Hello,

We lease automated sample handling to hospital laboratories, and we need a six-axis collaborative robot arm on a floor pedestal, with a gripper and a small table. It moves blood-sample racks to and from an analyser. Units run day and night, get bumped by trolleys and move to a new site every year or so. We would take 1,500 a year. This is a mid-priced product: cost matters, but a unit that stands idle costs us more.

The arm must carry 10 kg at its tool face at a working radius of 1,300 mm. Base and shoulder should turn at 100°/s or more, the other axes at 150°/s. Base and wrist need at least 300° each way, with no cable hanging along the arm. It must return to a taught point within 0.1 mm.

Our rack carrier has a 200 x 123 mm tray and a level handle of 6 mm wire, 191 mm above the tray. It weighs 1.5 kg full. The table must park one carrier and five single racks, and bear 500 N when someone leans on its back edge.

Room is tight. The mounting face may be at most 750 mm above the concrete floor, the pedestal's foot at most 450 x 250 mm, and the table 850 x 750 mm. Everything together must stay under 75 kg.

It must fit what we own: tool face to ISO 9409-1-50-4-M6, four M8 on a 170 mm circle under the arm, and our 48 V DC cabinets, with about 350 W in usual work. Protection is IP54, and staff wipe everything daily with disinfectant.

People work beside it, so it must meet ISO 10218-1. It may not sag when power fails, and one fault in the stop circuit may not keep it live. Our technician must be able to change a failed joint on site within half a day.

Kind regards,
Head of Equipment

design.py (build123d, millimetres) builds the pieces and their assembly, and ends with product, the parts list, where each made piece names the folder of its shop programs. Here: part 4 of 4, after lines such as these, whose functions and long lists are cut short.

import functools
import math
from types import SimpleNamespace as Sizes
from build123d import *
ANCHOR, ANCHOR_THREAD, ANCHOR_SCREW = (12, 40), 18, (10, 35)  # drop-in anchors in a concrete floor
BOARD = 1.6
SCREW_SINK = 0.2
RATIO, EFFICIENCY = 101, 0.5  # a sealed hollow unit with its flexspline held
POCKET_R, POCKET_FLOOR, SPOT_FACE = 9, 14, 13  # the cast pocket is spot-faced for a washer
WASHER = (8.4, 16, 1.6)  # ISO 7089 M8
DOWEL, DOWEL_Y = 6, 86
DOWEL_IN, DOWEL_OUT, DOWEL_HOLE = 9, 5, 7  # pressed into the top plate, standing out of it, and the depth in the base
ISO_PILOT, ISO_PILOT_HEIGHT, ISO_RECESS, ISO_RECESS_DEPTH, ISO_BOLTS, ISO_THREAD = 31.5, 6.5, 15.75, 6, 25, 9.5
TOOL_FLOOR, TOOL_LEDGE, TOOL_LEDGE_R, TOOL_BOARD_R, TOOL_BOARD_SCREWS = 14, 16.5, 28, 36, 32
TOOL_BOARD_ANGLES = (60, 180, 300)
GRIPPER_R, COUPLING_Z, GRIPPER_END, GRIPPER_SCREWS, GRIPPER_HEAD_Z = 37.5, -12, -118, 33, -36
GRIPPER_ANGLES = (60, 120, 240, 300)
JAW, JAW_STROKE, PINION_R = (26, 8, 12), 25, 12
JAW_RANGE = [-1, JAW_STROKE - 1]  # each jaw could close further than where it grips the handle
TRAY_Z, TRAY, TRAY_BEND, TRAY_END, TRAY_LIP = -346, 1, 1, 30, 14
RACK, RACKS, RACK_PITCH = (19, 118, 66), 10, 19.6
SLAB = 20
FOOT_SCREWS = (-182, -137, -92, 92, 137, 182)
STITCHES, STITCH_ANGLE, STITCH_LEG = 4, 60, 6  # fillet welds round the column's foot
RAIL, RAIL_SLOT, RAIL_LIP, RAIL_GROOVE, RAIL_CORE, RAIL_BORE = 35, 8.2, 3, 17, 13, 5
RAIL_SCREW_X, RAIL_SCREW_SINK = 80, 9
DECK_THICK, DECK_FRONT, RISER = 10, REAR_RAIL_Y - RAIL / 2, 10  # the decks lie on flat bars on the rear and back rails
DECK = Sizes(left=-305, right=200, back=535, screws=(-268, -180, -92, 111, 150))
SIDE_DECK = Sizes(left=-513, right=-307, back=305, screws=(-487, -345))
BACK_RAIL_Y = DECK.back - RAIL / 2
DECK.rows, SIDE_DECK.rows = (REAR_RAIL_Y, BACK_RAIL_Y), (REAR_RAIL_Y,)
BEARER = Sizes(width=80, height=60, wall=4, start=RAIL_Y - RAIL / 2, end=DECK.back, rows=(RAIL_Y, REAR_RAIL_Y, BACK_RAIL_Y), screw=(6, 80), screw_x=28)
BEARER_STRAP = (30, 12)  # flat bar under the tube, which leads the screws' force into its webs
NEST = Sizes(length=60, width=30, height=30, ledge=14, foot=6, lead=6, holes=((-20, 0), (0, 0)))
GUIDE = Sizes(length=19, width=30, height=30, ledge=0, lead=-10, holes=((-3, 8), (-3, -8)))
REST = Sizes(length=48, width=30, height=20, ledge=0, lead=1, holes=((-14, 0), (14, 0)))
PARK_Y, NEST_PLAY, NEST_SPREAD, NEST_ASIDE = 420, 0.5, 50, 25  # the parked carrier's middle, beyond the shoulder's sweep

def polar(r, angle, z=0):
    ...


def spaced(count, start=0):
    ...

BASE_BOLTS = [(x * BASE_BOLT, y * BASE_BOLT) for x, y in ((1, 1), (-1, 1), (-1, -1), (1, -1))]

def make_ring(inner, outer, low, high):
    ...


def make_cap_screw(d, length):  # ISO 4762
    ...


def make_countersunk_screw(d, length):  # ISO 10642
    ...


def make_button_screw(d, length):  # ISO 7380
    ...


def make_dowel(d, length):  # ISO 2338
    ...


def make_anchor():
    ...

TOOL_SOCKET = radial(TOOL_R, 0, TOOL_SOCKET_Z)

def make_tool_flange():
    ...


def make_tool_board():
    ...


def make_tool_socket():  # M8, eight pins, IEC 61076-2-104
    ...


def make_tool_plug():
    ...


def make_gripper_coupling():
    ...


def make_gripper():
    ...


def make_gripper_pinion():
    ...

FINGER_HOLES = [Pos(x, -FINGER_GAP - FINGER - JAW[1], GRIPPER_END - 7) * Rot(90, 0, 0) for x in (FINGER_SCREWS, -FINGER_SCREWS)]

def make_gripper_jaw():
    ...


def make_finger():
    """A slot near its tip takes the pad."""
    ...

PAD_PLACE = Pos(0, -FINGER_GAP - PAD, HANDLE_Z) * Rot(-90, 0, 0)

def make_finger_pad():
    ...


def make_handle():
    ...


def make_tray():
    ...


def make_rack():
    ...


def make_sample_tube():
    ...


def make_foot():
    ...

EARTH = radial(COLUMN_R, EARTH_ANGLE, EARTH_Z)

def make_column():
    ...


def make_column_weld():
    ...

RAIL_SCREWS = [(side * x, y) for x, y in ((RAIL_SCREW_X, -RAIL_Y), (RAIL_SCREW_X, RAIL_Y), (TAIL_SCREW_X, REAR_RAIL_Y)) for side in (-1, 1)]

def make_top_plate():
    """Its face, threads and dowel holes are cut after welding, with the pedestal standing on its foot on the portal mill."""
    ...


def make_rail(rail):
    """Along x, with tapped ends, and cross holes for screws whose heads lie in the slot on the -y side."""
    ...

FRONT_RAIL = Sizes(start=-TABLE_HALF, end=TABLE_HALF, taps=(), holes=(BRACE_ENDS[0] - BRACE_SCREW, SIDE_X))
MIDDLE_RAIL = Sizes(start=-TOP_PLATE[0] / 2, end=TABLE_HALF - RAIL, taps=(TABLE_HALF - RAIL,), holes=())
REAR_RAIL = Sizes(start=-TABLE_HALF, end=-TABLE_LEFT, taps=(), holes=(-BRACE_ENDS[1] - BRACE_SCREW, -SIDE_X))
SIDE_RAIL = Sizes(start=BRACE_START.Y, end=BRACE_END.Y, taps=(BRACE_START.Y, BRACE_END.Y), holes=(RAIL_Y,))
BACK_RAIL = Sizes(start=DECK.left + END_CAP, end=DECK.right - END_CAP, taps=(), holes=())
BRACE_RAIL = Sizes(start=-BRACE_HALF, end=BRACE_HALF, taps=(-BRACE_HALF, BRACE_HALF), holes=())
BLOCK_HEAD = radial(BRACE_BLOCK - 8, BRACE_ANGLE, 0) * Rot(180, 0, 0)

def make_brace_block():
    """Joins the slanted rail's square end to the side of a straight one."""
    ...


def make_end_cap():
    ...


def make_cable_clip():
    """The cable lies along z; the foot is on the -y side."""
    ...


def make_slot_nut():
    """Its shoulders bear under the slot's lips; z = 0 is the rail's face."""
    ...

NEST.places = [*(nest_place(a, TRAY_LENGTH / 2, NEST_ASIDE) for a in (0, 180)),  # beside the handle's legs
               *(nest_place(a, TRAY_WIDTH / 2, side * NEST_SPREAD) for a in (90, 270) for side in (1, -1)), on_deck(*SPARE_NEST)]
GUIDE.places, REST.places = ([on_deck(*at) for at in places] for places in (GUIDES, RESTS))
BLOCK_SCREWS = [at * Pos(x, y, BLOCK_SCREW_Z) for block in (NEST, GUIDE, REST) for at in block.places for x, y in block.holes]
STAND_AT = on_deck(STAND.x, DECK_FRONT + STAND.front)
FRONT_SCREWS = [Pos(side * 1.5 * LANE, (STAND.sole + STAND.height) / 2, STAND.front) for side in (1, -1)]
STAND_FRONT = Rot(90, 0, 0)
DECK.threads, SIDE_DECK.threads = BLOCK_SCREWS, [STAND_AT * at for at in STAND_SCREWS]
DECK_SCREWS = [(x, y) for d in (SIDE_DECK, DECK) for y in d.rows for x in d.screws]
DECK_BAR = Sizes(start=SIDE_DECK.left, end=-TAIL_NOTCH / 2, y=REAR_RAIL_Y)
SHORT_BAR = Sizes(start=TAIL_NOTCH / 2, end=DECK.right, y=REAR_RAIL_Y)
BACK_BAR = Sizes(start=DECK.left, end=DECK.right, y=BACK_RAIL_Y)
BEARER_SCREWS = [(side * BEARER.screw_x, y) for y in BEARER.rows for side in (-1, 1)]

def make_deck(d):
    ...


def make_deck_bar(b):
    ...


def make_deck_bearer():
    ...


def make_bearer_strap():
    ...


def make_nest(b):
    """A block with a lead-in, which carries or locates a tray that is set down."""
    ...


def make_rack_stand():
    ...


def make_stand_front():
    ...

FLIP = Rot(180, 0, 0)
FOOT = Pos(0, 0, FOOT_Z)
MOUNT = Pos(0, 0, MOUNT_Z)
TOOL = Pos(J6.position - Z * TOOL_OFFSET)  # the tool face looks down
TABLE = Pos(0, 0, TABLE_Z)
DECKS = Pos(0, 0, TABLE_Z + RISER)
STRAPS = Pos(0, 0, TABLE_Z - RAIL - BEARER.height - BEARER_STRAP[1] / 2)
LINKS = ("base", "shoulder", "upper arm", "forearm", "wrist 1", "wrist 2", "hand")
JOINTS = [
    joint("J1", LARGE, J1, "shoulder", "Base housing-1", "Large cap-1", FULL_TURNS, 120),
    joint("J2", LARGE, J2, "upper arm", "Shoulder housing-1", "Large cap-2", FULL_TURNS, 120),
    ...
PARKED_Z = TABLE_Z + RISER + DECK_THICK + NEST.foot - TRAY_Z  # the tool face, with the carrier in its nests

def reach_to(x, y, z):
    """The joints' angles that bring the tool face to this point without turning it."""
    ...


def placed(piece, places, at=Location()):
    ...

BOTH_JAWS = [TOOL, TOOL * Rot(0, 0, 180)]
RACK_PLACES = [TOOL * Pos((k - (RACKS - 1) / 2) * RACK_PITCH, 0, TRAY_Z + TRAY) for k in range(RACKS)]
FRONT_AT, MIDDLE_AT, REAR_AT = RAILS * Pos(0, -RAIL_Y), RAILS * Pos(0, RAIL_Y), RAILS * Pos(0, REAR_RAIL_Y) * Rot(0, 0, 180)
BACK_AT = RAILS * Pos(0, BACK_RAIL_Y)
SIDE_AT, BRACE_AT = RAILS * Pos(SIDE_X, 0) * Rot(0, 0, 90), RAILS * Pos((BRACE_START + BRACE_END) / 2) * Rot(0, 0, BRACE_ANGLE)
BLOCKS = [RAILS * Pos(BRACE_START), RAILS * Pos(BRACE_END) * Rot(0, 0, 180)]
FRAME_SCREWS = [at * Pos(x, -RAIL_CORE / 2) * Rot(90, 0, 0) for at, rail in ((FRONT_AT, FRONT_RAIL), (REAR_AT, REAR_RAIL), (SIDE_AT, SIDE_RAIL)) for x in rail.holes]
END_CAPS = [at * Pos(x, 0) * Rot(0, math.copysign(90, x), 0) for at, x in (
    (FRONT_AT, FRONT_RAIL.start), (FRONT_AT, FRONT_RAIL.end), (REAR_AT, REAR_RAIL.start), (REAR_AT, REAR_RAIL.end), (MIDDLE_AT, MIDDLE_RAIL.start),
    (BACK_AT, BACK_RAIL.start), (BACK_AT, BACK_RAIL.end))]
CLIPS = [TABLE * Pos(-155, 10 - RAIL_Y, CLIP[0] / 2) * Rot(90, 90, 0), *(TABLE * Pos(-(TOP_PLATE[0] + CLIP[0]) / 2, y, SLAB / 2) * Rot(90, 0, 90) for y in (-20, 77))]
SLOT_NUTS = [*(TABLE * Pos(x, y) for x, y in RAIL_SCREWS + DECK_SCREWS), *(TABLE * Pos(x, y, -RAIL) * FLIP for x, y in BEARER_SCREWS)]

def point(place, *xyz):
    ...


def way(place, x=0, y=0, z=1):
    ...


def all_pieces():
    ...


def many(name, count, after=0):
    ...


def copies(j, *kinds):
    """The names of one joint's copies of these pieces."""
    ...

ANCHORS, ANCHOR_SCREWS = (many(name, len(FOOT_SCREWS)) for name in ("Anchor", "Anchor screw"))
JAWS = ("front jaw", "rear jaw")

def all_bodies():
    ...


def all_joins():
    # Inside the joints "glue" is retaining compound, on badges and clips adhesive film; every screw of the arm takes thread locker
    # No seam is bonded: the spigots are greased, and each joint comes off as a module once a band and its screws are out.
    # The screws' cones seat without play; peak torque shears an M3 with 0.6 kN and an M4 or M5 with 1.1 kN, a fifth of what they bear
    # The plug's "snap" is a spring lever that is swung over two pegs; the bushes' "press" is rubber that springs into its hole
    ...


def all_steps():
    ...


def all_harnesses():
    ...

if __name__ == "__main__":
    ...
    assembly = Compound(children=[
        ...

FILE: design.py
        *placed(make_ring(WASHER[0] / 2, WASHER[1] / 2, 0, WASHER[2]), [Pos(x, y, SPOT_FACE) for x, y in BASE_BOLTS], MOUNT),  # Base washer
        *placed(make_cap_screw(8, 30), [Pos(x, y, SPOT_FACE + WASHER[2]) for x, y in BASE_BOLTS], MOUNT),  # Base bolt
        *placed(make_dowel(DOWEL, DOWEL_IN + DOWEL_OUT), [Pos(0, y, -DOWEL_IN) for y in (DOWEL_Y, -DOWEL_Y)], MOUNT),  # Base dowel
        TOOL * make_tool_flange(),  # Tool flange-1
        TOOL * Pos(0, 0, TOOL_LEDGE) * make_tool_board(),  # Tool board-1
        *placed(make_cap_screw(3, 6), [Pos(polar(TOOL_BOARD_SCREWS, a, TOOL_LEDGE + BOARD)) for a in TOOL_BOARD_ANGLES], TOOL),  # Tool board screw
        TOOL * TOOL_SOCKET * make_tool_socket(),  # Tool socket-1
        TOOL * TOOL_SOCKET * make_tool_plug(),  # Tool plug-1
        TOOL * Pos(ISO_BOLTS, 0, -5) * make_dowel(DOWEL, 12),  # Tool dowel-1
        TOOL * make_gripper_coupling(),  # Gripper coupling-1
        *placed(make_cap_screw(6, 14), [Pos(polar(ISO_BOLTS, a, COUPLING_Z + 6)) * FLIP for a in spaced(4, 45)], TOOL),  # Coupling screw
        TOOL * make_gripper(),  # Gripper-1
        *placed(make_cap_screw(4, 30), [Pos(polar(GRIPPER_SCREWS, a, GRIPPER_HEAD_Z)) * FLIP for a in GRIPPER_ANGLES], TOOL),  # Gripper screw
        TOOL * make_gripper_pinion(),  # Gripper pinion-1
        *placed(make_gripper_jaw(), BOTH_JAWS),  # Gripper jaw
        *placed(make_finger(), BOTH_JAWS),  # Finger
        *placed(PAD_PLACE * make_finger_pad(), BOTH_JAWS),  # Finger pad
        *placed(make_cap_screw(4, 16), [jaw * hole for jaw in BOTH_JAWS for hole in FINGER_HOLES]),  # Finger screw
        TOOL * make_handle(),  # Handle-1
        TOOL * Pos(0, 0, TRAY_Z) * make_tray(),  # Tray-1
        *placed(make_rack(), RACK_PLACES),  # Rack
        *placed(Pos(0, -2 * RACK[1] / 5.5, 10) * make_sample_tube(), RACK_PLACES[-2:]),  # Sample tube
        FOOT * make_foot(),  # Foot-1
        *placed(make_anchor(), [Pos(x, 0) for x in FOOT_SCREWS], FOOT),  # Anchor
        *placed(make_countersunk_screw(*ANCHOR_SCREW), [Pos(x, 0, SLAB) for x in FOOT_SCREWS], FOOT),  # Anchor screw
        FOOT * make_column(),  # Column-1
        *placed(make_column_weld(), [Rot(0, 0, a) for a in spaced(STITCHES, -STITCH_ANGLE / 2)], FOOT),  # Column weld
        FOOT * EARTH * Pos(0, 0, 1) * make_cap_screw(5, 6),  # Earth screw-1
        MOUNT * make_top_plate(),  # Top plate-1
        FRONT_AT * make_rail(FRONT_RAIL),  # Front rail-1
        MIDDLE_AT * make_rail(MIDDLE_RAIL),  # Middle rail-1
        REAR_AT * make_rail(REAR_RAIL),  # Rear rail-1
        SIDE_AT * make_rail(SIDE_RAIL),  # Side rail-1
        BRACE_AT * make_rail(BRACE_RAIL),  # Brace rail-1
        BACK_AT * make_rail(BACK_RAIL),  # Back rail-1
        TABLE * Pos(0, 0, -RAIL - BEARER.height / 2) * make_deck_bearer(),  # Deck bearer-1
        *placed(make_bearer_strap(), [Pos(0, y) for y in BEARER.rows], STRAPS),  # Bearer strap
        *placed(make_cap_screw(*BEARER.screw), [Pos(x, y, -BEARER_STRAP[1] / 2) * FLIP for x, y in BEARER_SCREWS], STRAPS),  # Bearer screw
        *placed(make_brace_block(), BLOCKS),  # Brace block
        *placed(BLOCK_HEAD * make_cap_screw(6, 20), BLOCKS),  # Brace screw
        *placed(make_button_screw(6, 35), FRAME_SCREWS),  # Frame screw
        *placed(make_end_cap(), END_CAPS),  # End cap
        *placed(make_slot_nut(), SLOT_NUTS),  # Slot nut
        *placed(make_cap_screw(6, 18), [Pos(x, y, -RAIL_SCREW_SINK) for x, y in RAIL_SCREWS], MOUNT),  # Rail screw
        *placed(make_cable_clip(), CLIPS),  # Cable clip
        TABLE * Pos(0, DECK_BAR.y, RISER / 2) * make_deck_bar(DECK_BAR),  # Deck bar-1
        TABLE * Pos(0, SHORT_BAR.y, RISER / 2) * make_deck_bar(SHORT_BAR),  # Short deck bar-1
        TABLE * Pos(0, BACK_BAR.y, RISER / 2) * make_deck_bar(BACK_BAR),  # Back deck bar-1
        DECKS * make_deck(DECK),  # Deck-1
        DECKS * make_deck(SIDE_DECK),  # Side deck-1
        *placed(make_countersunk_screw(6, 30), [Pos(x, y, DECK_THICK - SCREW_SINK) for x, y in DECK_SCREWS], DECKS),  # Deck screw
        *placed(make_nest(NEST), NEST.places, DECKS),  # Nest
        *placed(make_nest(GUIDE), GUIDE.places, DECKS),  # Guide
        *placed(make_nest(REST), REST.places, DECKS),  # Rest
        *placed(make_cap_screw(4, 20), BLOCK_SCREWS, DECKS),  # Nest screw
        DECKS * STAND_AT * make_rack_stand(),  # Rack stand-1
        *placed(make_countersunk_screw(4, 20), SIDE_DECK.threads, DECKS),  # Stand screw
        DECKS * STAND_AT * STAND_FRONT * make_stand_front(),  # Stand front-1
        *placed(make_countersunk_screw(3, 8), FRONT_SCREWS, DECKS * STAND_AT * STAND_FRONT),  # Front screw
    ])

    product = {
        "name": "Six-axis collaborative robot arm, 10 kg, 1300 mm, on its pedestal",
        "yearly": 1500,
        "pieces": all_pieces(),
        "bodies": all_bodies(),
        "joins": all_joins(),
        "joints": [
            *({"name": j.name, "type": "hinge", "on": LINKS[k], "moves": LINKS[k + 1], "at": point(j.at, 0, 0, -j.s.mouth), "axis": way(j.at), "range": j.travel}
              for k, j in enumerate(JOINTS)),
            *({"name": f"{j.name} motor", "type": "hinge", "on": j.link, "moves": f"{j.name} rotor", "at": point(j.at, 0, 0, j.s.floor_z), "axis": way(j.at)} for j in JOINTS),
            {"name": "grip", "type": "hinge", "on": "hand", "moves": "pinion", "at": point(TOOL, 0, 0, GRIPPER_END + 13), "axis": way(TOOL),
             "range": [int(math.degrees(travel / PINION_R)) for travel in JAW_RANGE]},
            *({"name": jaw, "type": "slide", "on": "hand", "moves": jaw, "at": point(TOOL, 0, 0, GRIPPER_END), "axis": [0, side, 0], "range": JAW_RANGE}
              for jaw, side in zip(JAWS, (-1, 1))),
        ],
        "couples": [
            *({"follows": f"{j.name} motor", "drive": j.name, "ratio": RATIO if j.link == LINKS[k] else -RATIO,
               "between": copies(j, "wave generator", "flexspline" if j.link != LINKS[k] else "rigid ring"), "unit": True} for k, j in enumerate(JOINTS)),
            *({"follows": jaw, "drive": "grip", "ratio": math.radians(PINION_R), "between": [rack, "Gripper pinion-1"], "unit": True}
              for jaw, rack in zip(JAWS, many("Gripper jaw", 2))),
        ],
        "drives": [
            *({"joint": j.name, "by": copies(j, "stator", "rotor"), "rated": min(j.s.gear.rated, int(j.s.motor.torque * RATIO * EFFICIENCY)),
               "peak": j.s.gear.peak, "speed": j.speed, "brake": True} for j in JOINTS),
            {"joint": "grip", "by": ["Gripper-1", "Gripper pinion-1"], "rated": 3.1, "peak": 3.1, "speed": 360, "brake": True},  # its worm locks itself
        ],
        "tools": [{"on": "Tool flange-1", "at": point(TOOL), "payload_kg": 10}],  # centred within 50 of the face; at full reach 8.5 kg at 155
        "harnesses": all_harnesses(),
        "order": all_steps(),
        "show": [
            {"move": reach_to(0, PARK_Y, PARKED_Z + 40), "seconds": 1.2},
            {"move": reach_to(0, PARK_Y, PARKED_Z), "seconds": 0.5},
            {"move": {"grip": 80}, "seconds": 0.4},
            {"move": {"grip": 0}, "seconds": 0.4},
            {"move": reach_to(0, PARK_Y, PARKED_Z + 40), "seconds": 0.4},
            {"move": {"J1": 45, "J2": 40, "J3": -30, "J4": 10, "J6": 135}, "seconds": 1.8},
            {"move": {"J5": 15}, "seconds": 0.6},
            {"move": {"J1": 0, "J2": 0, "J3": 0, "J4": 0, "J5": 0, "J6": 0}, "seconds": 1.5},
        ],
        "stands": False,
        "mounted": ["Foot-1", *ANCHORS],
        "spec": {"grams": 40000 + 1100 + 900 + 20500,
                 "volts": 48, "watts": 350, "ip": 54, "mates": [["Tool flange-1", "PCD 50"], ["Base-1", "PCD 170"]],
                 "loads": [{"on": "Deck-1", "newtons": 500, "way": [0, 0, -1], "at": point(DECKS, 0, BACK_RAIL_Y, DECK_THICK)}]},  # someone leans on the deck
    }
